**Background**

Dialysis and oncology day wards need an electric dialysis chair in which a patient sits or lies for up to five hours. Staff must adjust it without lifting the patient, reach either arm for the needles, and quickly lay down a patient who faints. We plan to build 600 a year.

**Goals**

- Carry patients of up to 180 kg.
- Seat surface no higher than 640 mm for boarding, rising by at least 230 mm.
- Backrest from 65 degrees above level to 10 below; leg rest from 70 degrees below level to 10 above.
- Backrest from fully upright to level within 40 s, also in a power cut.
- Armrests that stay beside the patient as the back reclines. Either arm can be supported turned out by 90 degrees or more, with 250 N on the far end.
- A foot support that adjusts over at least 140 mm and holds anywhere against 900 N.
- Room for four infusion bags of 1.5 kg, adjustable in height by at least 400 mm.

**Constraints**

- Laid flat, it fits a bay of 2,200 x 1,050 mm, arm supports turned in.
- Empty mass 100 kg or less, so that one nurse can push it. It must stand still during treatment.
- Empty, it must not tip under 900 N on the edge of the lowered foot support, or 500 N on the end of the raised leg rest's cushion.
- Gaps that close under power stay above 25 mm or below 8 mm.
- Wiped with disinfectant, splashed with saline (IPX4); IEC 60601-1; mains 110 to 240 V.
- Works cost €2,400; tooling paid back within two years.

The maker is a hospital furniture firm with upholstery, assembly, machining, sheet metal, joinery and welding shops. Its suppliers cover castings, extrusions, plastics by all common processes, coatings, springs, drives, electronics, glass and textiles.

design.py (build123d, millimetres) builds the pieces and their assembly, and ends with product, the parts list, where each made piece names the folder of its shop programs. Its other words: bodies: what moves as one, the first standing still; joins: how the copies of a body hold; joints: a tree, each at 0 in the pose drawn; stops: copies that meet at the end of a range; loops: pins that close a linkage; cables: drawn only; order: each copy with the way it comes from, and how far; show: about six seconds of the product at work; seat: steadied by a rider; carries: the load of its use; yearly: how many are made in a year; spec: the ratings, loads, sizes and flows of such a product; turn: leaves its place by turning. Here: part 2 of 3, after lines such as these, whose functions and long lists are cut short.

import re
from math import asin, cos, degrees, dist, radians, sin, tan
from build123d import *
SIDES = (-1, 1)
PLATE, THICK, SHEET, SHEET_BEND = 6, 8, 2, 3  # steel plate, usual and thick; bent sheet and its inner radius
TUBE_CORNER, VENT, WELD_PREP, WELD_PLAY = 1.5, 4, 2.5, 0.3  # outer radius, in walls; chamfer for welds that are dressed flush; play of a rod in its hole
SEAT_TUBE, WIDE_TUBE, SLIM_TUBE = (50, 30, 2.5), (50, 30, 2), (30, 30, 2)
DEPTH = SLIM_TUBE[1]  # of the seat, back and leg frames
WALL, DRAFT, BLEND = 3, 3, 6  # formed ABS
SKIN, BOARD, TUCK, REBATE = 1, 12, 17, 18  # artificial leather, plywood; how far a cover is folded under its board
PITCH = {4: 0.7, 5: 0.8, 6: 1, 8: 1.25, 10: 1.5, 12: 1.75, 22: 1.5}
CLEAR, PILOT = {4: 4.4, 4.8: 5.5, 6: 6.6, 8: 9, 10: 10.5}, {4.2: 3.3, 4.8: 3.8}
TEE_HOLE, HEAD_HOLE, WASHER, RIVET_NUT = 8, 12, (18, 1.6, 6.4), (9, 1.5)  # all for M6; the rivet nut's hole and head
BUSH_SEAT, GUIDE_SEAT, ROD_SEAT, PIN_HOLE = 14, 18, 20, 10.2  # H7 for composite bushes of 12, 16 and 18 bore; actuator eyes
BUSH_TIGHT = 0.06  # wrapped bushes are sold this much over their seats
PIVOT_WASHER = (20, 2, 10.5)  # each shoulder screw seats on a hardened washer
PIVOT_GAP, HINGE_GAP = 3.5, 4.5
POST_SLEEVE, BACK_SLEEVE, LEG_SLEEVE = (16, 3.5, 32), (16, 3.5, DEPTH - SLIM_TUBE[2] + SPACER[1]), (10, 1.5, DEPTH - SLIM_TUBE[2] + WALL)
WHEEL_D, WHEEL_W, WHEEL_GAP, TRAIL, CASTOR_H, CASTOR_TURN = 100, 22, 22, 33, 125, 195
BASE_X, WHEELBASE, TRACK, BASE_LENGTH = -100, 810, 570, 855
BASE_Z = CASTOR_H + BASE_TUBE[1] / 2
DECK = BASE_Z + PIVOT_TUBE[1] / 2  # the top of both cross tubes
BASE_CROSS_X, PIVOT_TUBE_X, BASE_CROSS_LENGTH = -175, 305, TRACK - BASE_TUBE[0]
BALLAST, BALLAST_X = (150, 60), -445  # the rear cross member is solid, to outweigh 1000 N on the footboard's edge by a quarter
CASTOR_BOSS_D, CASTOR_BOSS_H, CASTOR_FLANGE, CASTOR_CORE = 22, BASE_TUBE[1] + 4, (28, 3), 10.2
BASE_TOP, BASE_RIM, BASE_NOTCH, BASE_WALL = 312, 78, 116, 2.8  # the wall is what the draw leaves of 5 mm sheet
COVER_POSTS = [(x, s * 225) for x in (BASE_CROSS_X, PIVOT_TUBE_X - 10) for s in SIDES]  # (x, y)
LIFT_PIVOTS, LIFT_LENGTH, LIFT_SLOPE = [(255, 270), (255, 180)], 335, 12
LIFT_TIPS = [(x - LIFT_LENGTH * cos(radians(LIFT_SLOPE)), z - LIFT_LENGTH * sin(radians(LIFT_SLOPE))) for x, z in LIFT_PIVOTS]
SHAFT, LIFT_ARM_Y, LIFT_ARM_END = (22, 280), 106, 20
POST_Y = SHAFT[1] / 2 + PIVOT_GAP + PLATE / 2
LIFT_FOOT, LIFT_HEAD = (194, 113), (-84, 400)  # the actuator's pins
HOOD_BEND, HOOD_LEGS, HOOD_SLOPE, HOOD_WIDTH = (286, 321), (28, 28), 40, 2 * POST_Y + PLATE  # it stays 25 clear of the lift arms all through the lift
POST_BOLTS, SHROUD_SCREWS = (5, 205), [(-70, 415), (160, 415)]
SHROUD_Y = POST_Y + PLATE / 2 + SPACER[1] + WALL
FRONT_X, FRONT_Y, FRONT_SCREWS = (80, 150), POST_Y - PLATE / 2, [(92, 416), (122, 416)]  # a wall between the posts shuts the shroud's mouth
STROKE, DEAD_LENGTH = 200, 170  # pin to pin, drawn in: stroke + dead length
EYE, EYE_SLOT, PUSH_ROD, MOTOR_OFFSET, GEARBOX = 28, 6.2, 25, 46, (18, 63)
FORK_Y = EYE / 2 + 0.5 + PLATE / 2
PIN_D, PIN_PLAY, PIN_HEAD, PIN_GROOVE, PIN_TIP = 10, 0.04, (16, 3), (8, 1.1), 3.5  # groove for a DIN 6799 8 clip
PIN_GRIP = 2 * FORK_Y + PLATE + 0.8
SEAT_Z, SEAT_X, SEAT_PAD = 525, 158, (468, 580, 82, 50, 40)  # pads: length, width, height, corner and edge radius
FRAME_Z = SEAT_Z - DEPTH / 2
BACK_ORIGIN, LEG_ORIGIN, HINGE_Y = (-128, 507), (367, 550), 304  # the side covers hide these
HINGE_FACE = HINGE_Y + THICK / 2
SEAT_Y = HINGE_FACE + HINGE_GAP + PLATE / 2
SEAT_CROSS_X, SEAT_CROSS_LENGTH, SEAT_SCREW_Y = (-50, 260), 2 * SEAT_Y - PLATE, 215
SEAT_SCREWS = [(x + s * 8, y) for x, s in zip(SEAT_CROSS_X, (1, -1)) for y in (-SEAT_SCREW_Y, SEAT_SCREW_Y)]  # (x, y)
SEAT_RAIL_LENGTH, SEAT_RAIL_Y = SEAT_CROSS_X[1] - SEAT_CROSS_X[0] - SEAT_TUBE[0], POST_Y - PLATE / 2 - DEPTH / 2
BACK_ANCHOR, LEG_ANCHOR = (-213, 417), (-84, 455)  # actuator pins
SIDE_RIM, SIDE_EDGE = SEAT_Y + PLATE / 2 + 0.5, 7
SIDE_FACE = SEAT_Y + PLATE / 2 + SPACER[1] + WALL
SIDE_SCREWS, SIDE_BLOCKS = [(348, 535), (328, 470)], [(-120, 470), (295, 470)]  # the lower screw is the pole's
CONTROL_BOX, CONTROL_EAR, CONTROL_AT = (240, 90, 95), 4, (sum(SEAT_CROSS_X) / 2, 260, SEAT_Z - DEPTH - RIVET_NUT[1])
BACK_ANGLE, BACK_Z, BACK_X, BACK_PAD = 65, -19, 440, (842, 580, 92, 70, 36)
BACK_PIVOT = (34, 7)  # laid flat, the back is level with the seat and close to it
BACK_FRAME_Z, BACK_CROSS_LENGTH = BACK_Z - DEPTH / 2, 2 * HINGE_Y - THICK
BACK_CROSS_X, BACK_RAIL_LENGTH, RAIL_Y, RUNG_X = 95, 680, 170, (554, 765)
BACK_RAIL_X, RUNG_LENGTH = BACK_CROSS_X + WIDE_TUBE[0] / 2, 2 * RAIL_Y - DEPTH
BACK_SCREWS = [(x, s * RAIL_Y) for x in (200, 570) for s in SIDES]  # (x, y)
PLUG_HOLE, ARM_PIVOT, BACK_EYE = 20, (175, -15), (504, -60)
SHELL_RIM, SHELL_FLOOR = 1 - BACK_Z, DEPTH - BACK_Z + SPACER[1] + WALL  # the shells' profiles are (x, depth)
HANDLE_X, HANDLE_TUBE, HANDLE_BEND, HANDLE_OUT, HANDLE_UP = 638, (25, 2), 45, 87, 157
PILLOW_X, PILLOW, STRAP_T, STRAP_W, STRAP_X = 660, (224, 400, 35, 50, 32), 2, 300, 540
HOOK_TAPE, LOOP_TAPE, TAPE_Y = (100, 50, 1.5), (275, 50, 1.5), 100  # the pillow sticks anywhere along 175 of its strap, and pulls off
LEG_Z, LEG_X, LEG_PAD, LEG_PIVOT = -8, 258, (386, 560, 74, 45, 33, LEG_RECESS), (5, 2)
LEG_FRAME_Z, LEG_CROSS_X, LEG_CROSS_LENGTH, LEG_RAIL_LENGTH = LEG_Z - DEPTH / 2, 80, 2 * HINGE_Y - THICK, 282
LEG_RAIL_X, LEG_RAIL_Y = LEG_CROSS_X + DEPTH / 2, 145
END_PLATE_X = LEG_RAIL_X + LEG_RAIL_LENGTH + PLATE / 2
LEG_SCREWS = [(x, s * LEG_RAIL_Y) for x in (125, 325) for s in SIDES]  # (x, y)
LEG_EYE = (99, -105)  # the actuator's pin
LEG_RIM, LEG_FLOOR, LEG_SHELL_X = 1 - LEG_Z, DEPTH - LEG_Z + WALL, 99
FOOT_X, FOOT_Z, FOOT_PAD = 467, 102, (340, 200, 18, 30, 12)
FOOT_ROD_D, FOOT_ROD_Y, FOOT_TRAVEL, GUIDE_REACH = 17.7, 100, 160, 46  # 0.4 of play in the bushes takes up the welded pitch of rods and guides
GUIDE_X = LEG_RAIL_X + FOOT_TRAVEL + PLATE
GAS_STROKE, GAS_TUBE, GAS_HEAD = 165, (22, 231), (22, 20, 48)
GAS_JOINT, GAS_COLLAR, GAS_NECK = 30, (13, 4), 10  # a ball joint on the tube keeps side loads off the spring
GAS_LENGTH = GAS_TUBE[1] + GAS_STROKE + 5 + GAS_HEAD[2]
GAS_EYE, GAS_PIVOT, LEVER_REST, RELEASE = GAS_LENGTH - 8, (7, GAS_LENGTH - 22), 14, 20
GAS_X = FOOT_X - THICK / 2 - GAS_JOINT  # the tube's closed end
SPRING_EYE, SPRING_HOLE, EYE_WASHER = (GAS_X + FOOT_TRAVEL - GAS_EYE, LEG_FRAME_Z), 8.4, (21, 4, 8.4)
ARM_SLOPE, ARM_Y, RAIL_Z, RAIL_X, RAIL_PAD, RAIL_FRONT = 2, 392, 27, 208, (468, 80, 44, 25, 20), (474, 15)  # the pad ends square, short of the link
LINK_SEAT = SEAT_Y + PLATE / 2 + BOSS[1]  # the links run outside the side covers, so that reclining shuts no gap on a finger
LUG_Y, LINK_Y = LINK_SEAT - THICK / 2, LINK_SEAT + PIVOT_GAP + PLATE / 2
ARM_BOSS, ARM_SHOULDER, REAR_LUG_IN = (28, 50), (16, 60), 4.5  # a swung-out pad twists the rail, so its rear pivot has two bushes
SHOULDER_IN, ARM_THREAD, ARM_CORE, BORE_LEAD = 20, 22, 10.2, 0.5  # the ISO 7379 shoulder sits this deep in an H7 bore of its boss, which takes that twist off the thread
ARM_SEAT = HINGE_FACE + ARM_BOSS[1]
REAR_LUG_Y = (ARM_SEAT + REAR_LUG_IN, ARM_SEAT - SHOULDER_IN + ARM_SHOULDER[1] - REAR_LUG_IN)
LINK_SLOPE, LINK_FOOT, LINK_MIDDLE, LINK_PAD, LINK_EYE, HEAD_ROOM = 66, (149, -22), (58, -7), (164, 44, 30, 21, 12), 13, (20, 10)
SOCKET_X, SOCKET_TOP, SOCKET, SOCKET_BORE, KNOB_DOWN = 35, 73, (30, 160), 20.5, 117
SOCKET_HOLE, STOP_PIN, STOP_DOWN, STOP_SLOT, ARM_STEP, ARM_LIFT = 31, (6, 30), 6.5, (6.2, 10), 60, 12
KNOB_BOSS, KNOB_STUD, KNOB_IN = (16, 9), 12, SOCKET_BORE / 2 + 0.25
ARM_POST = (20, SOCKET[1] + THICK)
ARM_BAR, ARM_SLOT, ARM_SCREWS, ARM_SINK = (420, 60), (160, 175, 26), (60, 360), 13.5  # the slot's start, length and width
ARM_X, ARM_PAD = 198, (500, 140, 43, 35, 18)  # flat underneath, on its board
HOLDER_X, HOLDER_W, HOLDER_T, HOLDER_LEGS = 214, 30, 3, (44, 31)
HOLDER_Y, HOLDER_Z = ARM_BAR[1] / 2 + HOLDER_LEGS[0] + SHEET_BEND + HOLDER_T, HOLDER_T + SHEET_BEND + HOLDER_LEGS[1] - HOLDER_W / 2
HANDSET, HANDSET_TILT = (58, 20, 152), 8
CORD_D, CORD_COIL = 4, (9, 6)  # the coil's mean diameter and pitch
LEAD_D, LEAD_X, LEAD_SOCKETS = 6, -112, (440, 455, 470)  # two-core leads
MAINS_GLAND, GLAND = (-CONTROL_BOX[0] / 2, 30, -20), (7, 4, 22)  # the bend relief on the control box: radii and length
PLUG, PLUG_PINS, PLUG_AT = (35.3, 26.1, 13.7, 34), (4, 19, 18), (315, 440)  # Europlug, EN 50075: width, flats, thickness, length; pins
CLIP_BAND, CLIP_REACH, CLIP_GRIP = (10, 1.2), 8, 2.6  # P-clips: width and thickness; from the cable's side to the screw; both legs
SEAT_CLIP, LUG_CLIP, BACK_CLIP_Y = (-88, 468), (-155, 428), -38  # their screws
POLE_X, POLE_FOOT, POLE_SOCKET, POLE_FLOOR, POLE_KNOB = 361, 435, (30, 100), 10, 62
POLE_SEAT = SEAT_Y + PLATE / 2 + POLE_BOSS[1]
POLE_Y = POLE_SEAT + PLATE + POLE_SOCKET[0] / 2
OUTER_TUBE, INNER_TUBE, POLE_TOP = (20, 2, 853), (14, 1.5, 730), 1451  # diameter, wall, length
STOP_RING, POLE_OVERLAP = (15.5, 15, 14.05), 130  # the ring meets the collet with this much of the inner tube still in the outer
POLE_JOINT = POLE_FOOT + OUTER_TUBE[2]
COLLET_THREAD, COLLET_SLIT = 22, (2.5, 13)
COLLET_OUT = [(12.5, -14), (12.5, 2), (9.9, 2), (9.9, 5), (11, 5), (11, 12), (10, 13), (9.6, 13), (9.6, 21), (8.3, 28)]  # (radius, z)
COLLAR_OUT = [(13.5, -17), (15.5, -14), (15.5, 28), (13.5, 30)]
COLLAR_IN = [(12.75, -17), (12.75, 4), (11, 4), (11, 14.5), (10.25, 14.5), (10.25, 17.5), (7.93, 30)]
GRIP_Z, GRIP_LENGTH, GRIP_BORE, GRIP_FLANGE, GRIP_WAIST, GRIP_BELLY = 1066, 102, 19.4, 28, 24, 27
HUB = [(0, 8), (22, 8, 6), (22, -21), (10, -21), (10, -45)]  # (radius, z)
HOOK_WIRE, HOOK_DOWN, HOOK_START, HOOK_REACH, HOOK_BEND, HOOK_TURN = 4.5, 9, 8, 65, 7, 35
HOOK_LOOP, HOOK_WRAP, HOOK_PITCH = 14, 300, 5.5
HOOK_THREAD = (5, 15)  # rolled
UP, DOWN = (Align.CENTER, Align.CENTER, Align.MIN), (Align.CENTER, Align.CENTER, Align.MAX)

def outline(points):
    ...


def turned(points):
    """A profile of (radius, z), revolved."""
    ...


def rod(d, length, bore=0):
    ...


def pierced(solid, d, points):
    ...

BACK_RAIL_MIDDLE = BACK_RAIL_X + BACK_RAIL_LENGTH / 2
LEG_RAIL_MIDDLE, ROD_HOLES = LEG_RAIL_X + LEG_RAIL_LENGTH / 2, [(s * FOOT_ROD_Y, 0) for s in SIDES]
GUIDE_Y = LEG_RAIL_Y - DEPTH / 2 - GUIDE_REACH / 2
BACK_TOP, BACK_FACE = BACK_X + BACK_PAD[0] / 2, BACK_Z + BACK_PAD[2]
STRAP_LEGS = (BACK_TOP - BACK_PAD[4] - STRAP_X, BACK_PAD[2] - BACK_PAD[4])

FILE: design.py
def make_hook():
    with BuildPart() as hook:
        with BuildLine() as path:
            arm = Line((HOOK_START, 0), (HOOK_START + HOOK_REACH, 0))
            turn = JernArc(arm @ 1, arm % 1, HOOK_BEND, 90)
            pigtail = Plane(turn @ 1 - (0, 0, HOOK_LOOP), x_dir=(0, 0, 1), z_dir=(-1, 0, 0))
            add(pigtail * Edge.make_helix(HOOK_PITCH, HOOK_PITCH * HOOK_WRAP / 360, HOOK_LOOP))
        with BuildSketch(Plane.YZ.offset(HOOK_START)):
            Circle(HOOK_WIRE / 2)
        sweep(path=path.line)
        with BuildSketch(Plane.YZ.offset(HOOK_START)):
            Circle(HOOK_THREAD[0] / 2)
        extrude(amount=HOOK_THREAD[1])
    return hook.part

# ---- Bought units

def make_actuator():
    """The rear eye is at the origin; the rod points along z and the motor lies at +y."""
    (low, high), top = GEARBOX, STROKE + DEAD_LENGTH - 22
    with BuildPart() as housing:
        with BuildSketch(Plane.XY.offset(low)):
            with Locations((0, MOTOR_OFFSET / 2)):
                SlotCenterToCenter(MOTOR_OFFSET, 52, rotation=90)
        extrude(amount=high - low)
        with Locations((0, MOTOR_OFFSET, high)):
            Cylinder(21, 92, align=UP)
        Box(EYE, EYE, low, align=UP)
        with Locations(Rot(90, 0, 0)):
            Cylinder(EYE / 2, EYE)
            Cylinder(PIN_HOLE / 2, EYE, mode=Mode.SUBTRACT)
        with Locations((0, 0, -2)):
            Box(EYE, EYE_SLOT, EYE, mode=Mode.SUBTRACT)
        add(turned([(16, high), (19, high), (19, top), (PUSH_ROD / 2 + 0.15, top), (PUSH_ROD / 2 + 0.15, top - 14), (16, top - 14)]))
    return housing.part


def make_actuator_rod():
    """The front eye is at the origin; the nut on its inner end stops the stroke both ways."""
    end = GEARBOX[1] - STROKE - DEAD_LENGTH
    nut, r = -36 - STROKE, PUSH_ROD / 2
    with BuildPart() as part:
        add(turned([(0, end), (15.8, end), (15.8, nut), (r, nut), (r, r - 2), (r - 2, r), (0, r)]))
        with Locations((0, 0, 2)):
            Box(EYE, EYE_SLOT, PUSH_ROD, mode=Mode.SUBTRACT)
        with Locations(Rot(90, 0, 0)):
            Hole(PIN_HOLE / 2)
    return part.part


def make_back_actuator():
    return make_actuator()


def make_back_actuator_rod():
    return make_actuator_rod()


CASTOR_SEAT = CASTOR_H - CASTOR_FLANGE[1]
AXLE = Location((TRAIL, 0, WHEEL_D / 2 - CASTOR_SEAT), (90, 0, 0))


def make_castor_stem():
    with BuildPart() as stem:
        Cylinder(6, 25, align=UP)
        with BuildSketch():
            RegularPolygon(9.5, 6, major_radius=False)
        extrude(amount=-8)
        Cylinder(6, 48, align=DOWN)
    return stem.part

def make_castor_body():  # the brake inside it is left off
    with BuildPart() as body:
        with Locations((0, 0, -8.2)):
            Cylinder(18, 60, align=DOWN)
        with BuildSketch(Plane.XZ):  # web and brake pedal
            add(outline([(0, -22), (55, -22), (94, -24, 1), (94, -28, 1), (68, -40), (0, -60)]))
        extrude(amount=16, both=True)
        with Locations(AXLE):
            Cylinder(WHEEL_D / 2 - 3, WHEEL_GAP - 1)
            with Locations([(0, 0, s * (WHEEL_GAP + WHEEL_W) / 2) for s in SIDES]):
                Cylinder(WHEEL_D / 2 + 1.5, WHEEL_W + 1, mode=Mode.SUBTRACT)
            Hole(5.1)
        Cylinder(6.1, 48.2, align=DOWN, mode=Mode.SUBTRACT)
    return body.part


def make_castor_wheels():
    inner, outer, r = WHEEL_GAP / 2, WHEEL_GAP / 2 + WHEEL_W, WHEEL_D / 2 - 9
    half = [(5, inner), (r, inner), (r, outer), (r - 6, outer + 2), (0, outer + 4)]
    return turned([(a, -z) for a, z in half[::-1]] + half)


def make_castor_tyre():
    r, w = WHEEL_D / 2, WHEEL_W / 2
    return turned([(r - 9, -w), (r, -w, 5), (r, w, 5), (r - 9, w)])


def make_gas_spring_tube():  # the ball joint is drawn in one with it
    r, top, seat, (collar, high) = GAS_TUBE[0] / 2, GAS_TUBE[1], -GAS_JOINT, GAS_COLLAR
    stud = [(0, seat - THICK), (4, seat - THICK), (4, seat), (collar / 2, seat), (collar / 2, seat + high), (4, seat + high), (4, seat + GAS_NECK)]
    return turned([*stud, (r, seat + GAS_NECK, 2), (r, top, 2), (5.05, top), (5.05, top - 22), (9.5, top - 22), (9.5, 4), (0, 4)])

def make_gas_spring_rod():
    guide, head = GAS_TUBE[1] - 22, GAS_LENGTH - GAS_HEAD[2]
    with BuildPart() as part:
        add(turned([(0, 4 + GAS_STROKE), (9.4, 4 + GAS_STROKE), (9.4, guide), (5, guide), (5, head), (0, head)]))
        with Locations((0, 0, GAS_LENGTH)):  # release head
            Box(*GAS_HEAD, align=DOWN)
        with Locations(Location((0, 0, GAS_EYE), (90, 0, 0))):
            Hole(4.05)
        with Locations((0, 0, GAS_PIVOT[1])):
            Box(22, 8.6, 17, mode=Mode.SUBTRACT)
        with Locations(Location((GAS_PIVOT[0], 0, GAS_PIVOT[1]), (90, 0, 0))):
            Hole(2.05)
    return part.part


def make_gas_spring_lever():
    with BuildPart() as lever:
        with Locations((15, 0)):
            Box(50, 8, 4)
        with Locations((33, 0)):
            Box(14, 24, 4)
        with Locations(Rot(90, 0, 0)):
            Cylinder(2, 20)
    return lever.part


def make_control_box():
    length, width, height = CONTROL_BOX
    with BuildPart() as box:
        Box(length, width, height, align=DOWN)
        fillet(box.edges().filter_by(Axis.Z), 8)
        Box(SEAT_CROSS_X[1] - SEAT_CROSS_X[0] + 24, 40, CONTROL_EAR, align=DOWN)
        with Locations([(x - CONTROL_AT[0], 0) for x in SEAT_CROSS_X]):
            Hole(CLEAR[6] / 2)
        with Locations(Location(MAINS_GLAND, (0, -90, 0))):
            Cone(*GLAND, align=UP)
    return box.part


def make_mains_plug():
    """Its pins point along -z, and its lead leaves at +z."""
    (width, flats, thick, length), (d, reach, apart) = PLUG, PLUG_PINS
    with BuildPart() as plug:
        with BuildSketch():
            add(outline([(s * x / 2, s * y / 2) for s in SIDES for x, y in ((flats, -thick), (width, 0), (flats, thick))]))
        extrude(amount=length)
        with Locations((0, 0, length)):
            Cone(thick / 2 - 1, *GLAND[1:], align=UP)
        with GridLocations(apart, 0, 2, 1):
            Cylinder(d / 2, reach, align=DOWN)
    return plug.part


def tape(size):
    with BuildPart() as part:
        Box(*size, align=UP)
    return part.part


def make_hook_tape():
    return tape(HOOK_TAPE)


def make_loop_tape():
    return tape(LOOP_TAPE)


HANDSET_TOP = HOLDER_W / 2 + 3
KEYPAD = (48, 132, HANDSET_TOP - 10)  # width, length, top


def make_handset():
    """Its back is y = 0; the origin is the middle of the tongue that it hangs on."""
    width, thick, length = HANDSET
    with BuildPart() as handset:
        with BuildSketch(Plane.XZ):
            with Locations((0, HANDSET_TOP)):
                RectangleRounded(width, length, 4, align=(Align.CENTER, Align.MAX))
        extrude(amount=thick)
        with BuildSketch(Plane.XZ.offset(thick)):
            with Locations((0, KEYPAD[2])):
                Rectangle(*KEYPAD[:2], align=(Align.CENTER, Align.MAX))
        extrude(amount=-1, mode=Mode.SUBTRACT)
        with Locations((0, 3.5, HANDSET_TOP)):  # hook
            Box(HOLDER_W + 8, 7, 22, align=DOWN)
        with Locations((0, 2, HOLDER_W / 2)):
            Box(HOLDER_W + 1, 4, 22, align=DOWN, mode=Mode.SUBTRACT)
        with Locations((0, -thick / 2, HANDSET_TOP - length)):  # strain relief
            Cone(3, 6, 35, align=DOWN)
    return handset.part


def make_keypad():
    with BuildPart() as keypad:
        Box(*KEYPAD[:2], 1, align=DOWN)
        with GridLocations(22, 28, 2, 4):  # up and down for height, back and legs; flat for CPR, and head-down
            Cylinder(7, 0.3, align=UP)
    return keypad.part


def make_thumbwheel():
    with BuildPart() as knob:
        add(turned([(0, -KNOB_STUD), (4, -KNOB_STUD), (4, 0), (8, 0), (8, 3), (18, 3, 3), (18, 17, 5), (0, 17)]))
        with PolarLocations(20, 10):
            Hole(3.5)
    return knob.part


def make_hole_plug():  # of its ribs only the one that springs out behind the plate is drawn
    r, rib = PLUG_HOLE / 2, -THICK - 0.2
    return turned([(0, 3), (r - 1.5, 3), (r - 1.5, -12), (r - 0.5, -12), (r + 0.5, rib), (r, rib), (r, 0), (12.5, 0), (12.5, 5, 4), (0, 6)])


def make_back_cap():  # its ribs, which are 1 oversize and grip the tube, are left off
    width, height, wall = SLIM_TUBE
    with BuildPart() as cap:
        with BuildSketch(Plane.YZ):
            RectangleRounded(width, height, TUBE_CORNER * wall)
        extrude(amount=4)
        with BuildSketch(Plane.YZ):
            RectangleRounded(width - 2 * wall, height - 2 * wall, wall)
            offset(amount=-wall, mode=Mode.SUBTRACT)
        extrude(amount=-13)
    return cap.part


def bush(bore, seat, length, flange):
    r = (seat + BUSH_TIGHT) / 2
    return turned([(bore / 2, 1), (flange / 2, 1), (flange / 2, 0), (r, 0), (r, 1 - length), (bore / 2, 1 - length)])


def make_pivot_bush():
    return bush(12.04, BUSH_SEAT, 7, 20)


def make_guide_bush():
    return bush(16.06, GUIDE_SEAT, 12, 24)


def make_rod_bush():
    return bush(18.1, ROD_SEAT, 12, 26)


def keyed(solid, top, flats, depth):
    with BuildPart() as screw:
        add(solid)
        with BuildSketch(Plane.XY.offset(top)):
            RegularPolygon(flats / 2, 6, major_radius=False)
        extrude(amount=-depth, mode=Mode.SUBTRACT)
    return screw.part


def shoulder_screw(d, length, thread, reach, high):
    r, top = 0.75 * d, length + high
    return keyed(turned([(0, -reach), (thread / 2, -reach), (thread / 2, 0), (d / 2, 0), (d / 2, length), (r, length), (r, top - 1), (r - 1, top), (0, top)]), top, d / 2, 0.4 * d)


def make_pivot_screw():
    return shoulder_screw(12, 8, 10, 16, 8)


def make_hinge_screw():
    return shoulder_screw(12, 10, 10, 16, 8)


def make_arm_pivot_screw():
    return shoulder_screw(*ARM_SHOULDER, 12, 18, 10)


def button_screw(d, length):
    r, high = 0.875 * d, 0.55 * d
    return keyed(turned([(0, -length), (d / 2, -length), (d / 2, 0), (r, 0), (r, 0.2 * high), (0.7 * r, 0.75 * high), (0.4 * r, high), (0, high)]), high, d / 2 + 1, d / 3)


def make_cover_screw():
    return button_screw(6, 16)


def make_pole_screw():
    return button_screw(8, 16)


def make_box_screw():
    return button_screw(6, 20)


def make_clip_screw():
    return button_screw(4, 8)


def make_seat_screw():
    return button_screw(6, 16)


def make_leg_screw():
    return button_screw(6, 45)


def make_back_screw():
    return keyed(turned([(0, -80), (3, -80), (3, 0), (5, 0), (5, 6), (0, 6)]), 6, 5, 3.3)


def make_rod_screw():
    return button_screw(8, 16)


def make_arm_screw():
    return keyed(turned([(0, -20), (3, -20), (3, -3.72), (6.72, 0), (0, 0)]), 0, 4, 2.6)


def tapping_screw(d, length):
    return turned([(0, -length), (0.1 * d, -length), (d / 2, 0.8 * d - length), (d / 2, 0), (0.95 * d, 0), (0.95 * d, 0.48 * d), (0.62 * d, 0.83 * d), (0, 0.83 * d)])


def make_tapping_screw():
    return tapping_screw(4.8, 16)


def make_sheet_screw():
    return tapping_screw(4.2, 9.5)


def hexagon(flats, height, extra):
    with BuildPart() as part:
        with BuildSketch():
            RegularPolygon(flats / 2, 6, major_radius=False)
        extrude(amount=height)
        add(extra)
    return part.part


def make_post_bolt():
    return hexagon(13, 5.3, Pos(0, 0, -50) * rod(8, 50))


def make_spring_bolt():
    return hexagon(13, 5.3, Pos(0, 0, -55) * rod(8, 55))


def make_lock_nut():
    return pierced(hexagon(13, 6.8, rod(12, 9.2)), 8, [(0, 0)])


def make_pivot_nut():
    return pierced(hexagon(16, 5, rod(15, 5)), 10, [(0, 0)])


def make_pivot_washer():
    return rod(*PIVOT_WASHER)


def make_eye_washer():
    return rod(*EYE_WASHER)


def make_cover_washer():
    return rod(*WASHER)


def p_clip(d):
    """The cable runs along y, above the origin."""
    (width, t), screw = CLIP_BAND, CLIP_REACH + d / 2
    loop, bend, middle, leg, end = (d + t) / 2, 1 + t / 2, d / 2 + t, CLIP_GRIP - t / 2, screw + width / 2
    fall = asin((middle - leg - bend) / (loop + bend))
    knee = (loop + bend) * cos(fall)
    with BuildPart() as clip:
        with BuildLine(Plane.XZ) as path:
            Line((end, t / 2), (0, t / 2))
            CenterArc((0, middle), loop, -90, -270 - degrees(fall))
            CenterArc((knee, leg + bend), bend, 180 - degrees(fall), 90 + degrees(fall))
            Line((knee, leg), (end, leg))
        with BuildSketch(Plane((end, 0, t / 2), x_dir=(0, 1, 0), z_dir=(-1, 0, 0))):
            Rectangle(width, t)
        sweep(path=path.line)
        with Locations((screw, 0)):
            Hole(CLEAR[4] / 2)
        fillet(clip.edges().filter_by(Axis.Z).group_by(Axis.X)[-1], 0.4 * width)
    return clip.part


def make_cord_clip():
    return p_clip(CORD_D)


def make_lead_clip():
    return p_clip(LEAD_D)


def make_rivet_nut():  # the collar that it folds behind the wall is left off
    r, head = RIVET_NUT[0] / 2, RIVET_NUT[1]
    return turned([(3, -14), (r, -14), (r, 0), (6.5, 0), (6.5, head), (3.6, head), (3.6, -7.5), (3, -7.5)])


def make_tee_nut():  # its four prongs are left off, and the barrel fills the hole
    return turned([(3, 1.3), (9.5, 1.3), (9.5, 0), (TEE_HOLE / 2, 0), (TEE_HOLE / 2, -7.7), (3, -7.7)])


def make_clip():
    with BuildPart() as clip:
        add(rod(16, 1, PIN_GROOVE[0]))
        Box(8, 6.5, 1, align=(Align.MIN, Align.CENTER, Align.MIN), mode=Mode.SUBTRACT)
    return clip.part


def make_stop_pin():
    return rod(*STOP_PIN)


# ---- Where the frames stand

def at(point, y=0):
    return Pos(point[0], y, point[1])


def xyz(point, y=0):
    return [point[0], y, point[1]]


def xz(frame, point):
    place = (frame * at(point)).position
    return place.X, place.Z


def outward(point, y):
    """z points out of the chair's side."""
    return at(point, y) * Rot(-90 if y > 0 else 90, 0, 0)


def on_screw(place, d):
    """A P-clip whose screw is at that place, and whose cable runs along its x."""
    return place * Pos(0, CLIP_REACH + d / 2) * Rot(0, 0, -90)


def aimed(tail, head, point):
    return Location(Plane(xyz(point), x_dir=(head[1] - tail[1], 0, tail[0] - head[0]), z_dir=(head[0] - tail[0], 0, head[1] - tail[1])))


FLIP, ACROSS, FORWARD = Rot(180, 0, 0), Rot(0, 0, 90), Rot(0, 90, 0)
BACK, LEG = at(BACK_ORIGIN) * Rot(0, BACK_ANGLE, 0) * Rot(0, 0, 180), at(LEG_ORIGIN)
BACK_HINGE, RAIL_PIVOT, KNEE = xz(BACK, BACK_PIVOT), xz(BACK, ARM_PIVOT), xz(LEG, LEG_PIVOT)
RAIL = at(RAIL_PIVOT) * Rot(0, -ARM_SLOPE, 0)
LINK_TOP = xz(RAIL, RAIL_FRONT)
LINK = at(LINK_TOP) * Rot(0, LINK_SLOPE, 0)
LINK_PIVOT = xz(LINK, LINK_FOOT)
ARMS = [RAIL * Pos(SOCKET_X, s * ARM_Y, SOCKET_TOP) for s in SIDES]
ARM_FEET = [arm * Pos(0, 0, -SOCKET[1]) for arm in ARMS]
HANGER = ARMS[0] * Pos(HOLDER_X, -HOLDER_Y, HOLDER_Z) * Rot(0, HANDSET_TILT, 0)
LIFTS = [at(pivot) * Rot(0, -LIFT_SLOPE, 0) for pivot in LIFT_PIVOTS]
CASTORS = [Pos(BASE_X + a * WHEELBASE / 2, s * TRACK / 2, CASTOR_SEAT) * Rot(0, 0, CASTOR_TURN) for a in SIDES for s in SIDES]
SEAT_CUSHION, BACK_CUSHION, LEG_CUSHION = Pos(SEAT_X, 0, SEAT_Z), BACK * Pos(BACK_X, 0, BACK_Z), LEG * Pos(LEG_X, 0, LEG_Z)
ARM_CUSHIONS = [arm * Pos(ARM_X, 0, THICK) for arm in ARMS]
RAIL_CUSHIONS = [RAIL * Pos(RAIL_X, s * ARM_Y, RAIL_Z) for s in SIDES]
LINK_CUSHIONS = [LINK * outward(LINK_MIDDLE, s * (LINK_Y + PLATE / 2)) for s in SIDES]
FOOT = LEG * Pos(FOOT_X, 0, FOOT_Z) * ACROSS
FOOT_CUSHIONS = [FOOT * Rot(0, 0, turn) * Rot(90, 0, 0) for turn in (0, 180)]
TAPES = [BACK * Pos(0, s * TAPE_Y, BACK_FACE + STRAP_T) for s in SIDES]
PILLOW_SEAM = BACK * Pos(PILLOW_X, 0, BACK_FACE + STRAP_T + LOOP_TAPE[2] + HOOK_TAPE[2] + PILLOW[2])
HANDLE = BACK * Pos(HANDLE_X, 0, BACK_Z - DEPTH) * FLIP
GAS, GAS_END = (LEG * Pos(x, 0, LEG_FRAME_Z) * Rot(0, 0, 180) * FORWARD for x in (GAS_X + FOOT_TRAVEL, GAS_X))
POLE = Pos(POLE_X, POLE_Y)
POLE_HEAD = POLE * Pos(0, 0, POLE_TOP) * Rot(0, 0, HOOK_TURN)
MAINS = Pos(*PLUG_AT, PLUG[2] / 2) * Rot(0, -90, 0) * ACROSS
DRIVES = [(LIFT_HEAD, LIFT_FOOT), (LEG_ANCHOR, xz(LEG, LEG_EYE)), (xz(BACK, BACK_EYE), BACK_ANCHOR)]  # motor end, rod end
# Each pivot: its point, and the y of the tapped face on which its washer lies. Where that is a plate, a thin nut locks the screw
PIVOTS = [*[(p, SHAFT[1] / 2) for p in LIFT_PIVOTS + LIFT_TIPS], (LINK_TOP, LINK_SEAT), (LINK_PIVOT, LINK_SEAT)]
HINGES = [(BACK_HINGE, HINGE_FACE), (KNEE, HINGE_FACE)]
PIVOT_NUTS = [(p, y - THICK) for p, y in [*HINGES, (LINK_TOP, LINK_SEAT)]]
SLEEVE_Y = SEAT_RAIL_Y + DEPTH / 2 - SLIM_TUBE[2] - POST_SLEEVE[2]
SPRING_POINT = xz(LEG, SPRING_EYE)
# From the axis of each socket, z points at its thumbwheel; and how far out the stud's tip bears
KNOBS = [*[(arm * Pos(0, 0, -KNOB_DOWN) * FORWARD, ARM_POST[0] / 2) for arm in ARMS], (outward((POLE_X, POLE_FOOT - POLE_FLOOR + POLE_KNOB), POLE_Y), OUTER_TUBE[0] / 2)]
# For the handset's cord, the back motor's lead on the seat, the mains lead, and the back motor's lead on the back
CLIPS = [outward(SEAT_CLIP, PLATE / 2 - SEAT_Y) * Rot(0, 180, 0), outward(LUG_CLIP, FORK_Y + PLATE / 2) * Rot(0, 0, 180),
         outward(SEAT_CLIP, SEAT_Y - PLATE / 2) * FLIP, BACK * Pos(BACK_CROSS_X, BACK_CLIP_Y, BACK_Z - DEPTH) * Rot(0, 180, 0)]
ON_COVERS = [*[Pos(x, y, BASE_TOP) for x, y in COVER_POSTS], *[outward(p, s * SHROUD_Y) for s in SIDES for p in SHROUD_SCREWS], outward(SIDE_SCREWS[0], -SIDE_FACE),
             *[outward(p, s * (FRONT_Y - WALL)) * FLIP for s in SIDES for p in FRONT_SCREWS]]
ON_LEG = [LEG * Pos(x, y, -LEG_FLOOR) * FLIP for x, y in LEG_SCREWS]
ON_BACK = [BACK * Pos(x, y, -SHELL_FLOOR) * FLIP for x, y in BACK_SCREWS]
ON_BOX = [Pos(x, CONTROL_AT[1], CONTROL_AT[2] - CONTROL_EAR) * FLIP for x in SEAT_CROSS_X]

if __name__ == "__main__":
    part = {name[5:]: make() for name, make in list(globals().items()) if name.startswith("make_") and make.__module__ == __name__}

    assembly = Compound(children=[
        *[Pos(BASE_X, s * TRACK / 2, BASE_Z) * part["base_rail"] for s in SIDES],  # Base rail
        Pos(BASE_CROSS_X, 0, DECK - DEPTH / 2) * ACROSS * part["base_cross_tube"],  # Base cross tube-1
        Pos(PIVOT_TUBE_X, 0, BASE_Z) * ACROSS * part["pivot_tube"],  # Pivot tube-1
        Pos(BALLAST_X, 0, BASE_Z) * ACROSS * part["ballast_bar"],  # Ballast bar-1
        *[c * Pos(0, 0, CASTOR_FLANGE[1]) * part["castor_boss"] for c in CASTORS],  # Castor boss
        *[Pos(0, s * POST_Y) * part["pivot_plate"] for s in SIDES],  # Pivot plate
        at(HOOD_BEND) * part["pivot_hood"],  # Pivot hood-1
        *[Pos(0, s * FORK_Y) * part["foot_lug"] for s in SIDES],  # Foot lug
        *[Pos(x, y, DECK) * part["cover_post"] for x, y in COVER_POSTS],  # Cover post
        Pos() * part["base_cover"],  # Base cover-1
        *[c * part["castor_stem"] for c in CASTORS],  # Castor stem
        *[c * part["castor_body"] for c in CASTORS],  # Castor body

        *[c * AXLE * part["castor_wheels"] for c in CASTORS],  # Castor wheels
        *[c * AXLE * Pos(0, 0, s * (WHEEL_GAP + WHEEL_W) / 2) * part["castor_tyre"] for c in CASTORS for s in SIDES],  # Castor tyre
        *[lift * Pos(-LIFT_LENGTH / 2, s * LIFT_ARM_Y) * part["lift_arm"] for lift in LIFTS for s in SIDES],  # Lift arm
        *[lift * Pos(x, SHAFT[1] / 2) * Rot(90, 0, 0) * part["lift_shaft"] for lift in LIFTS for x in (0, -LIFT_LENGTH)],  # Lift shaft
        *[Pos(0, s * POST_Y) * part["post"] for s in SIDES],  # Post
        *[outward(p, s * (POST_Y + PLATE / 2)) * part["spacer"] for s in SIDES for p in SHROUD_SCREWS],  # Spacer
        outward(SIDE_SCREWS[0], -SEAT_Y - PLATE / 2) * part["spacer"],  # Spacer-5
        *[outward(p, SEAT_Y + PLATE / 2) * part["pole_boss"] for p in SIDE_SCREWS],  # Pole boss
        Pos() * part["shroud"],  # Shroud-1
        Pos() * part["shroud_front"],  # Shroud front-1
        *[Pos(0, s * SEAT_Y) * part["seat_plate"] for s in SIDES],  # Seat plate
        *[Pos(x, 0, FRAME_Z) * Rot(0, 0, -s * 90) * part["seat_cross_tube"] for x, s in zip(SEAT_CROSS_X, SIDES)],  # Seat cross tube
        *[Pos(sum(SEAT_CROSS_X) / 2, s * SEAT_RAIL_Y, FRAME_Z) * Rot(-s * 90, 0, 0) * part["seat_rail"] for s in SIDES],  # Seat rail
        *[outward((x, FRAME_Z), s * SLEEVE_Y) * part["post_sleeve"] for s in SIDES for x in POST_BOLTS],  # Post sleeve
        *[Pos(0, s * FORK_Y) * part["drive_lug"] for s in SIDES],  # Drive lug
        *[outward(LINK_PIVOT, s * (SEAT_Y + PLATE / 2)) * part["pivot_boss"] for s in SIDES],  # Pivot boss
        outward((0, 0), -SIDE_RIM) * part["right_side_cover"],  # Right side cover-1
        outward((0, 0), SIDE_RIM) * part["left_side_cover"],  # Left side cover-1
        *[outward(p, s * (SEAT_Y + PLATE / 2)) * part["cover_block"] for s in SIDES for p in SIDE_BLOCKS],  # Cover block
        *[BACK * Pos(0, -s * HINGE_Y) * part["back_plate"] for s in SIDES],  # Back plate
        *[outward(RAIL_PIVOT, s * HINGE_FACE) * part["arm_boss"] for s in SIDES],  # Arm boss
        BACK * Pos(BACK_CROSS_X, 0, BACK_FRAME_Z) * ACROSS * part["back_cross_tube"],  # Back cross tube-1
        *[BACK * Pos(BACK_RAIL_MIDDLE, -s * RAIL_Y, BACK_FRAME_Z) * part["back_rail"] for s in SIDES],  # Back rail
        *[BACK * Pos(BACK_RAIL_X + BACK_RAIL_LENGTH, -s * RAIL_Y, BACK_FRAME_Z) * part["back_cap"] for s in SIDES],  # Back cap
        *[BACK * Pos(x, 0, BACK_FRAME_Z) * ACROSS * part["back_rung"] for x in RUNG_X],  # Back rung
        *[BACK * Pos(0, s * FORK_Y) * part["back_lug"] for s in SIDES],  # Back lug
        *[BACK * Pos(x, -y, BACK_Z - SLIM_TUBE[2]) * FLIP * part["shell_spacer"] for x, y in BACK_SCREWS],  # Shell spacer
        BACK * FLIP * part["back_shell"],  # Back shell-1
        HANDLE * part["handle"],  # Handle-1
        *[HANDLE * Pos(0, s * RAIL_Y) * part["handle_plug"] for s in SIDES],  # Handle plug
        *[BACK * outward((BACK_CROSS_X, BACK_FRAME_Z), -s * HINGE_FACE) * part["hole_plug"] for s in SIDES],  # Hole plug
        *[LEG * Pos(0, s * HINGE_Y) * part["leg_plate"] for s in SIDES],  # Leg plate
        LEG * Pos(LEG_CROSS_X, 0, LEG_FRAME_Z) * ACROSS * part["leg_cross_tube"],  # Leg cross tube-1
        *[LEG * Pos(LEG_RAIL_MIDDLE, s * LEG_RAIL_Y, LEG_FRAME_Z) * part["leg_rail"] for s in SIDES],  # Leg rail
        LEG * Pos(END_PLATE_X, 0, LEG_FRAME_Z) * ACROSS * part["end_plate"],  # End plate-1
        *[LEG * Pos(GUIDE_X, s * GUIDE_Y, LEG_FRAME_Z) * Rot(0, 0, s * 90) * part["guide_lug"] for s in SIDES],  # Guide lug
        *[LEG * Pos(0, s * FORK_Y) * part["crank"] for s in SIDES],  # Crank
        LEG * FLIP * part["leg_shell"],  # Leg shell-1
        *[place * FLIP * part["leg_sleeve"] for place in ON_LEG],  # Leg sleeve
        *[LEG * Pos(x + s * PLATE / 2, y, LEG_FRAME_Z) * Rot(0, s * 90, 0) * part["rod_bush"] for x, s in zip((GUIDE_X, END_PLATE_X), SIDES) for y, _ in ROD_HOLES],  # Rod bush
        *[LEG * Pos(LEG_RAIL_X, y, LEG_FRAME_Z) * FORWARD * part["foot_rod"] for y, _ in ROD_HOLES],  # Foot rod
        FOOT * part["foot_plate"],  # Foot plate-1
        GAS_END * part["gas_spring_tube"],  # Gas spring tube-1
        GAS * part["gas_spring_rod"],  # Gas spring rod-1
        GAS * at(GAS_PIVOT) * Rot(0, LEVER_REST, 0) * part["gas_spring_lever"],  # Gas spring lever-1
        *[c * part["rail_plate"] for c in RAIL_CUSHIONS],  # Rail plate
        *[RAIL * Pos(0, s * y) * part["rear_lug"] for s in SIDES for y in REAR_LUG_Y],  # Rear lug
        *[outward(RAIL_PIVOT, s * (y + k * PLATE / 2)) * turn * part["guide_bush"] for s in SIDES for y, k, turn in zip(REAR_LUG_Y, SIDES, (FLIP, Rot()))],  # Guide bush
        *[RAIL * Pos(0, s * LUG_Y) * part["front_lug"] for s in SIDES],  # Front lug
        *[foot * part["arm_socket"] for foot in ARM_FEET],  # Arm socket
        *[knob * Pos(0, 0, KNOB_IN) * part["knob_boss"] for knob, _ in KNOBS],  # Knob boss
        *[LINK * Pos(0, s * LINK_Y) * part["link"] for s in SIDES],  # Link
        *[foot * part["arm_post"] for foot in ARM_FEET],  # Arm post
        *[arm * Pos(0, STOP_PIN[1] / 2, -STOP_DOWN) * Rot(90, 0, 0) * part["stop_pin"] for arm in ARMS],  # Stop pin
        *[arm * part["arm_bar"] for arm in ARMS],  # Arm bar
        ARMS[0] * Pos(HOLDER_X, SHEET_BEND + HOLDER_T - HOLDER_Y, HOLDER_T) * Rot(0, 0, -90) * FLIP * part["handset_holder"],  # Handset holder-1
        HANGER * part["handset"],  # Handset-1
        HANGER * outward((0, KEYPAD[2] - KEYPAD[1] / 2), -HANDSET[1]) * part["keypad"],  # Keypad-1
        SEAT_CUSHION * part["seat_board"],  # Seat board-1
        SEAT_CUSHION * part["seat_foam"],  # Seat foam-1
        SEAT_CUSHION * part["seat_leather"],  # Seat leather-1
        BACK_CUSHION * part["back_board"],  # Back board-1
        BACK_CUSHION * part["back_foam"],  # Back foam-1
        BACK_CUSHION * part["back_leather"],  # Back leather-1
        LEG_CUSHION * part["leg_board"],  # Leg board-1
        LEG_CUSHION * part["leg_foam"],  # Leg foam-1
        LEG_CUSHION * part["leg_leather"],  # Leg leather-1
        *[c * part["arm_board"] for c in ARM_CUSHIONS],  # Arm board
        *[c * part["arm_foam"] for c in ARM_CUSHIONS],  # Arm foam
        *[c * part["arm_leather"] for c in ARM_CUSHIONS],  # Arm leather
        *[c * part["rail_foam"] for c in RAIL_CUSHIONS],  # Rail foam
        *[c * part["rail_leather"] for c in RAIL_CUSHIONS],  # Rail leather
        *[c * part["link_foam"] for c in LINK_CUSHIONS],  # Link foam
        *[c * part["link_leather"] for c in LINK_CUSHIONS],  # Link leather
        *[c * part["foot_foam"] for c in FOOT_CUSHIONS],  # Foot foam
        *[c * part["foot_leather"] for c in FOOT_CUSHIONS],  # Foot leather
        PILLOW_SEAM * part["pillow_foam"],  # Pillow foam-1
        *[PILLOW_SEAM * turn * part["pillow_leather"] for turn in (FLIP, Rot())],  # Pillow leather
        BACK * Pos(BACK_TOP - BACK_PAD[4], 0, BACK_FACE) * part["pillow_strap"],  # Pillow strap-1
        *[place * Pos(STRAP_X + STRAP_LEGS[0] / 2, 0) * part["loop_tape"] for place in TAPES],  # Loop tape
        *[place * Pos(PILLOW_X, 0, LOOP_TAPE[2]) * part["hook_tape"] for place in TAPES],  # Hook tape
        Pos(0, POLE_SEAT + PLATE / 2) * part["pole_plate"],  # Pole plate-1
        POLE * Pos(0, 0, POLE_FOOT - POLE_FLOOR) * ACROSS * part["pole_socket"],  # Pole socket-1
        POLE * Pos(0, 0, POLE_FOOT) * part["outer_tube"],  # Outer tube-1
        POLE * Pos(0, 0, GRIP_Z + GRIP_LENGTH / 2) * part["grip"],  # Grip-1
        POLE * Pos(0, 0, POLE_JOINT) * part["collet"],  # Collet-1
        POLE * Pos(0, 0, POLE_JOINT) * part["collar"],  # Collar-1
        POLE_HEAD * Pos(0, 0, -INNER_TUBE[2]) * part["inner_tube"],  # Inner tube-1
        POLE_HEAD * Pos(0, 0, -INNER_TUBE[2]) * part["pole_plug"],  # Pole plug-1
        POLE_HEAD * Pos(0, 0, POLE_OVERLAP - STOP_RING[1] - INNER_TUBE[2]) * part["stop_ring"],  # Stop ring-1
        POLE_HEAD * part["hook_hub"],  # Hook hub-1
        *[POLE_HEAD * Rot(0, 0, 90 * k) * Pos(0, 0, -HOOK_DOWN) * part["hook"] for k in range(4)],  # Hook
        *[knob * Pos(0, 0, tip + KNOB_STUD) * part["thumbwheel"] for knob, tip in KNOBS],  # Thumbwheel
        *[aimed(a, b, a) * part["actuator"] for a, b in DRIVES[:2]],  # Actuator
        *[aimed(a, b, b) * part["actuator_rod"] for a, b in DRIVES[:2]],  # Actuator rod
        aimed(*DRIVES[2], DRIVES[2][0]) * part["back_actuator"],  # Back actuator-1
        aimed(*DRIVES[2], DRIVES[2][1]) * part["back_actuator_rod"],  # Back actuator rod-1
        *[outward(p, FORK_Y + PLATE / 2) * FLIP * part["actuator_pin"] for ends in DRIVES for p in ends],  # Actuator pin
        *[outward(p, FORK_Y + PLATE / 2 - PIN_GRIP - 0.05) * part["clip"] for ends in DRIVES for p in ends],  # Clip
        Pos(CONTROL_AT) * part["control_box"],  # Control box-1
        MAINS * part["mains_plug"],  # Mains plug-1
        *[outward(p, s * (y + gap)) * FLIP * part["pivot_bush"] for group, gap in ((PIVOTS, PIVOT_GAP), (HINGES, HINGE_GAP)) for p, y in group for s in SIDES],  # Pivot bush
        *[outward(p, s * y) * part["pivot_washer"] for p, y in PIVOTS + HINGES for s in SIDES],  # Pivot washer
        *[outward(p, s * (y + PIVOT_WASHER[1])) * part["pivot_screw"] for p, y in PIVOTS for s in SIDES],  # Pivot screw
        *[outward(p, s * (y + PIVOT_WASHER[1])) * part["hinge_screw"] for p, y in HINGES for s in SIDES],  # Hinge screw
        *[outward(RAIL_PIVOT, s * (ARM_SEAT - SHOULDER_IN)) * part["arm_pivot_screw"] for s in SIDES],  # Arm pivot screw
        *[outward(p, s * y) * FLIP * part["pivot_nut"] for p, y in PIVOT_NUTS for s in SIDES],  # Pivot nut
        *[outward((x, FRAME_Z), s * (POST_Y + PLATE / 2)) * part["post_bolt"] for s in SIDES for x in POST_BOLTS],  # Post bolt
        *[outward((x, FRAME_Z), s * SLEEVE_Y) * FLIP * part["lock_nut"] for s in SIDES for x in POST_BOLTS],  # Lock nut
        outward(SPRING_POINT, FORK_Y + PLATE / 2) * part["spring_bolt"],  # Spring bolt-1
        outward(SPRING_POINT, -FORK_Y - PLATE / 2) * part["lock_nut"],  # Lock nut-5
        *[outward(SPRING_POINT, s * GAS_HEAD[1] / 2) * part["eye_washer"] for s in SIDES],  # Eye washer
        *[place * part["cover_washer"] for place in ON_COVERS + ON_LEG + ON_BACK],  # Cover washer
        *[place * Pos(0, 0, WASHER[1]) * part["cover_screw"] for place in ON_COVERS],  # Cover screw
        *[place * Pos(0, 0, WASHER[1]) * part["leg_screw"] for place in ON_LEG],  # Leg screw
        *[place * Pos(0, 0, WASHER[1]) * part["back_screw"] for place in ON_BACK],  # Back screw
        *[outward(p, POLE_SEAT + PLATE) * part["pole_screw"] for p in SIDE_SCREWS],  # Pole screw
        *[outward(p, s * (SEAT_Y - PLATE / 2)) * FLIP * part["tapping_screw"] for s in SIDES for p in SIDE_BLOCKS],  # Tapping screw
        on_screw(CLIPS[0], CORD_D) * part["cord_clip"],  # Cord clip-1
        *[on_screw(place, LEAD_D) * part["lead_clip"] for place in CLIPS[1:]],  # Lead clip
        *[place * Pos(0, 0, CLIP_GRIP) * part["clip_screw"] for place in CLIPS[:3]],  # Clip screw
        CLIPS[3] * Pos(0, 0, CLIP_GRIP) * part["sheet_screw"],  # Sheet screw-1
        *[Pos(x, y, SEAT_Z - SEAT_TUBE[2]) * FLIP * part["seat_screw"] for x, y in SEAT_SCREWS],  # Seat screw
        *[place * Pos(0, 0, -CONTROL_EAR - RIVET_NUT[1]) * part["rivet_nut"] for place in ON_BOX],  # Rivet nut
        *[place * part["box_screw"] for place in ON_BOX],  # Box screw
        *[arm * Pos(x, 0) * FLIP * part["arm_screw"] for arm in ARMS for x in ARM_SCREWS],  # Arm screw

        *[Pos(x, y, SEAT_Z + BOARD) * part["tee_nut"] for x, y in SEAT_SCREWS],  # Tee nut
        *[LEG * Pos(x, y, LEG_Z + BOARD) * part["tee_nut"] for x, y in LEG_SCREWS],  # Tee nut
        *[BACK * Pos(x, y, BACK_Z + BOARD) * part["tee_nut"] for x, y in BACK_SCREWS],  # Tee nut
        *[arm * Pos(x, 0, THICK + BOARD) * part["tee_nut"] for arm in ARMS for x in ARM_SCREWS],  # Tee nut
        *[HANDLE * Pos(0, s * RAIL_Y, -SLIM_TUBE[2]) * FLIP * part["rod_screw"] for s in SIDES],  # Rod screw
    ])


# ---- The product

def copies(text):
    """"Pin 1-3, Post" stands for Pin-1, Pin-2, Pin-3 and Post-1."""
    found = re.findall(r"([@A-Z][a-z ]*[a-z])(?: (\d+)(?:-(\d+))?)?", text)
    return [f"{name}-{k}" for name, a, b in found for k in range(int(a or 1), int(b or a or 1) + 1)]


def threaded(threads):
    """A thread is (male, diameter, from, to), along z or along a line of its own."""
    return {"threads": [{"male": male, "d": d, "pitch": PITCH[d], **{key: list(((line or [Pos()])[0] * Pos(0, 0, z)).position) for key, z in (("from", a), ("to", b))}}
                        for male, d, a, b, *line in threads]} if threads else {}


def made(material, finish, names, *threads):
    return {name: {"folder": name.lower().replace(" ", "_"), "material": material, "finish": finish, **threaded(threads)} for name in names.split(", ")}


def bought(what, material, finish, grams, *threads):
    return {"bought": what, "material": material, "finish": finish, "grams": grams, **threaded(threads)}


def each(how, first, second):
    return [[a, b, how] for a in copies(first) for b in copies(second)]


def pairs(how, first, second):
    return [[a, b, how] for a, b in zip(copies(first), copies(second), strict=True)]

def way(frame, x, y, z):
    return list((frame * Pos(x, y, z)).position - frame.position)


def put(names, side=(0, 0, 1), travel=100):
    return {"put": copies(names), "from": list(side), "travel": travel}


def screw(names, washers, side):
    return [put(f"Cover washer {washers}", side), put(names, side)]


def steer(names, *moves):
    return {"put": copies(names), "path": [list(move) for move in moves]}


def fit(name, steps, side=(0, 0, 1), travel=100):
    """Built aside, then put in as one."""
    return [{"group": name, "steps": steps}, {"put": ["@" + name], "from": list(side), "travel": travel}]


def both(name, first=1, inside=False, travel=40):
    """Two copies, one from each side."""
    return [put(f"{name} {first + k}", (0, -s if inside else s, 0), travel) for k, s in enumerate(SIDES)]


def pivots(first, side, screws=None):
    """The washers are slid into the gaps, and the screws go in from both sides."""
    return [put(f"Pivot washer {first}-{first + 1}", side, 40), *both(*screws or ("Pivot screw", first))]


def hinge(name, on, moves, point, y=0, axis=(0, 1, 0), **more):
    return {"name": name, "type": "hinge", "on": on, "moves": moves, "at": xyz(point, y), "axis": list(axis), **more}


def slide(name, on, moves, point, axis, span, holders, **more):
    return {"name": name, "type": "slide", "on": on, "moves": moves, "at": point, "axis": list(axis), "range": span, "holds_by": copies(holders), **more}


def thread(name, on, frame, d, turns):
    """A thumbwheel or collar: one turn frees what it clamps, and all its turns take it off."""
    return {"name": name, "type": "screw", "on": on, "moves": name, "at": list(frame.position), "axis": way(frame, 0, 0, 1), "pitch": PITCH[d], "range": [0, 360 * turns], "comes_out": True}


def actuator(name, on, ends, stroke, rod):
    (x0, z0), (x1, z1) = ends
    return [hinge(f"{name} actuator", on, f"{name} actuator", ends[0]),
            slide(f"{name} stroke", f"{name} actuator", f"{name} rod", xyz(ends[1]), ((x1 - x0) / dist(*ends), 0, (z1 - z0) / dist(*ends)), stroke, rod)]


def cable(d, *stations):
    """A station is (body, point, direction)."""
    return {"d": d, "finish": "black rubber", "through": [[body, list(point), list(direction)] for body, point, direction in stations]}


def clipped(body, clip, d, sense=1):
    return body, (on_screw(clip, d) * Pos(0, 0, CLIP_BAND[1] + d / 2)).position, way(clip, sense, 0, 0)


def coil(points):
    """The stations of a cord that winds round a curve."""
    (across, pitch), middle = CORD_COIL, Spline(*points)
    count = 3 * round(middle.length / pitch)
    frames = [middle.location_at(k / count, frame_method=FrameMethod.CORRECTED) * Rot(0, 0, 120 * k) for k in range(count + 1)]
    return [("seat", (f * Pos(across / 2, 0)).position, way(f, 0, 1, pitch / across / 3)) for f in frames]


def motor_lead(body, drive, socket, *route):
    gland = aimed(*drive, drive[0]) * Pos(0, MOTOR_OFFSET + 26, sum(GEARBOX) / 2)
    start = ("seat", (CONTROL_AT[0] - CONTROL_BOX[0] / 2, CONTROL_AT[1] - 30, socket), BEHIND)
    return cable(LEAD_D, start, ("seat", (LEAD_X, POST_Y, socket), RIGHT), *route, (body, gland.position, RIGHT))


def upholster(name, k, side):
    return [put(f"{name} foam {k}", side), put(f"{name} leather {k}", side)]


def cushion(name, k, nuts, side):
    return [put(f"{name} board {k}"), put(f"Tee nut {nuts}", side, 20), *upholster(name, k, side)]


GREY, DARK, BLUE, SKY = "#b4b6b8 paint", "#3c3e40 paint", "#14349c", "#4a68d0 plastic"
STEEL, STRONG = "mild steel S235", "structural steel S355"
# Seat and leg rest come down by their weight alone, and stop on what is in the way; the back is held both ways, as it carries the handle
BACK_DRIVE = f"electric linear actuator 24 V, 6000 N, 5 mm/s at full load and 8 unloaded, IP54, self-locking, with end switches, stroke {STROKE}"
PUSHER = f"{BACK_DRIVE}, push-only"
# Locked, the spring is rigid against the feet; its override valve lets the floor push in a footboard that was left out
GAS_SPRING = f"lockable gas spring 10/22, stroke {GAS_STROKE}, 150 N, rigid in pull to 2000 N, override in push at 250 N, axial ball joint with M8 stud on the tube, short release lever"
CASTOR = "twin-wheel castor 100, M12 x 25, brake, 125 kg"
REMOTE = "bed handset, 8 hold-to-run keys, with hook and coiled cord"
AHEAD, BEHIND, BELOW, LEFT, RIGHT = (1, 0, 0), (-1, 0, 0), (0, 0, -1), (0, 1, 0), (0, -1, 0)
BACK_UP, BACK_DOWN, BACK_FRONT, BACK_REAR = (way(BACK, *v) for v in (AHEAD, BEHIND, (0, 0, 1), BELOW))
RAIL_UP, RAIL_DOWN, RAIL_AHEAD = way(RAIL, 0, 0, 1), way(RAIL, *BELOW), way(RAIL, *AHEAD)
HANDS = list(zip((1, 2), SIDES, ("right", "left")))
# The strokes take the seat from 574 to 834 high, the leg rest from -79 to 12 degrees and the back from -12 to 74
LIFT_RANGE, LEG_RANGE, BACK_RANGE = ([DEAD_LENGTH + k * STROKE - dist(*ends) for k in (1, 2)] for ends in DRIVES)
FOOT_POINT, LEVER_POINT = xz(GAS_END, (0, 0)), xz(GAS, GAS_PIVOT)
POLE_RANGE = [POLE_JOINT + COLLAR_OUT[-1][1] + PITCH[COLLET_THREAD] - POLE_TOP - min(p[1] for p in HUB), POLE_JOINT - POLE_TOP + INNER_TUBE[2] - POLE_OVERLAP]
OPEN = {"right knob": 360, "left knob": 360, "collar": 360, "release": RELEASE}
CORD_END = (HANGER * Pos(0, -HANDSET[1] / 2, HANDSET_TOP - HANDSET[2] - 35)).position
MAINS_ENDS = (Pos(CONTROL_AT) * Pos(MAINS_GLAND) * Pos(-GLAND[2], 0)).position, (MAINS * Pos(0, 0, PLUG[3] + GLAND[2])).position

product = {
    "name": "Electric dialysis chair",
    "yearly": 600,
    "pieces": {
        **made(STRONG, DARK, "Base rail, Base cross tube, Pivot tube, Foot lug, Lift arm, Lift shaft, Arm post, Arm bar, Handset holder"),
        **made(STEEL, DARK, "Ballast bar, Castor boss, Pivot plate, Pivot hood, Cover post"),
        **made(STRONG, GREY, "Seat cross tube, Seat rail, Drive lug, Back plate, Arm boss, Back cross tube, Back rail, Back rung, Leg cross tube, Leg rail, Crank, End plate, "
               "Rail plate, Arm socket"),
        **made(STEEL, GREY, "Post, Spacer, Seat plate, Post sleeve, Pivot boss, Back lug, Shell spacer, Handle, Handle plug, Leg plate, Guide lug, "
               "Rear lug, Knob boss, Pole boss, Pole plate, Pole socket"),
        **made(STEEL, f"{BLUE} paint", "Link"),
        **made(STRONG, f"{BLUE} paint", "Front lug"),  # painted blue over its rail's powder coat, in place of a cover
        **made(STRONG, "zinc steel", "Foot plate, Foot rod"),
        **made("alloy steel 42CrMo4", "zinc steel", "Actuator pin"),  # bar as sold, quenched and tempered
        **made("stainless steel 304", "stainless steel", "Leg sleeve, Outer tube, Inner tube"),
        **made("brass C360", "brass", "Stop ring"),
        # The hooks are screwed in with epoxy, which keeps them upright
        **made("stainless steel 304", "stainless steel", "Hook", (True, HOOK_THREAD[0], HOOK_START, HOOK_START + HOOK_THREAD[1], FORWARD)),
        **made("ABS", "#b4b6b8 plastic", "Base cover, Shroud, Shroud front, Right side cover, Left side cover, Cover block, Back shell, Leg shell"),
        **made("plywood", "plywood", "Seat board, Back board, Leg board, Arm board"),  # sealed with varnish
        **made("foam", "#e6dfc2 plastic", "Seat foam, Back foam, Leg foam, Arm foam, Rail foam, Link foam, Foot foam, Pillow foam"),
        # The covers are wipe-clean PU artificial leather
        **made("leather", f"{BLUE} plastic", "Seat leather, Back leather, Leg leather, Arm leather, Rail leather, Link leather, Foot leather, Pillow leather, Pillow strap"),
        **{name: bought(f"sew-on {name.lower()} {size[1]} wide, {size[0]} long", "nylon fabric", f"{BLUE} plastic", grams) for name, size, grams in (("Hook tape", HOOK_TAPE, 2), ("Loop tape", LOOP_TAPE, 5))},
        **made("ABS", SKY, "Collet", (True, COLLET_THREAD, COLLET_OUT[4][1], COLLET_OUT[7][1])),
        **made("acetal (POM)", SKY, "Collar", (False, COLLET_THREAD, COLLAR_IN[2][1], COLLAR_IN[3][1])),
        **made("ABS", SKY, "Pole plug"),
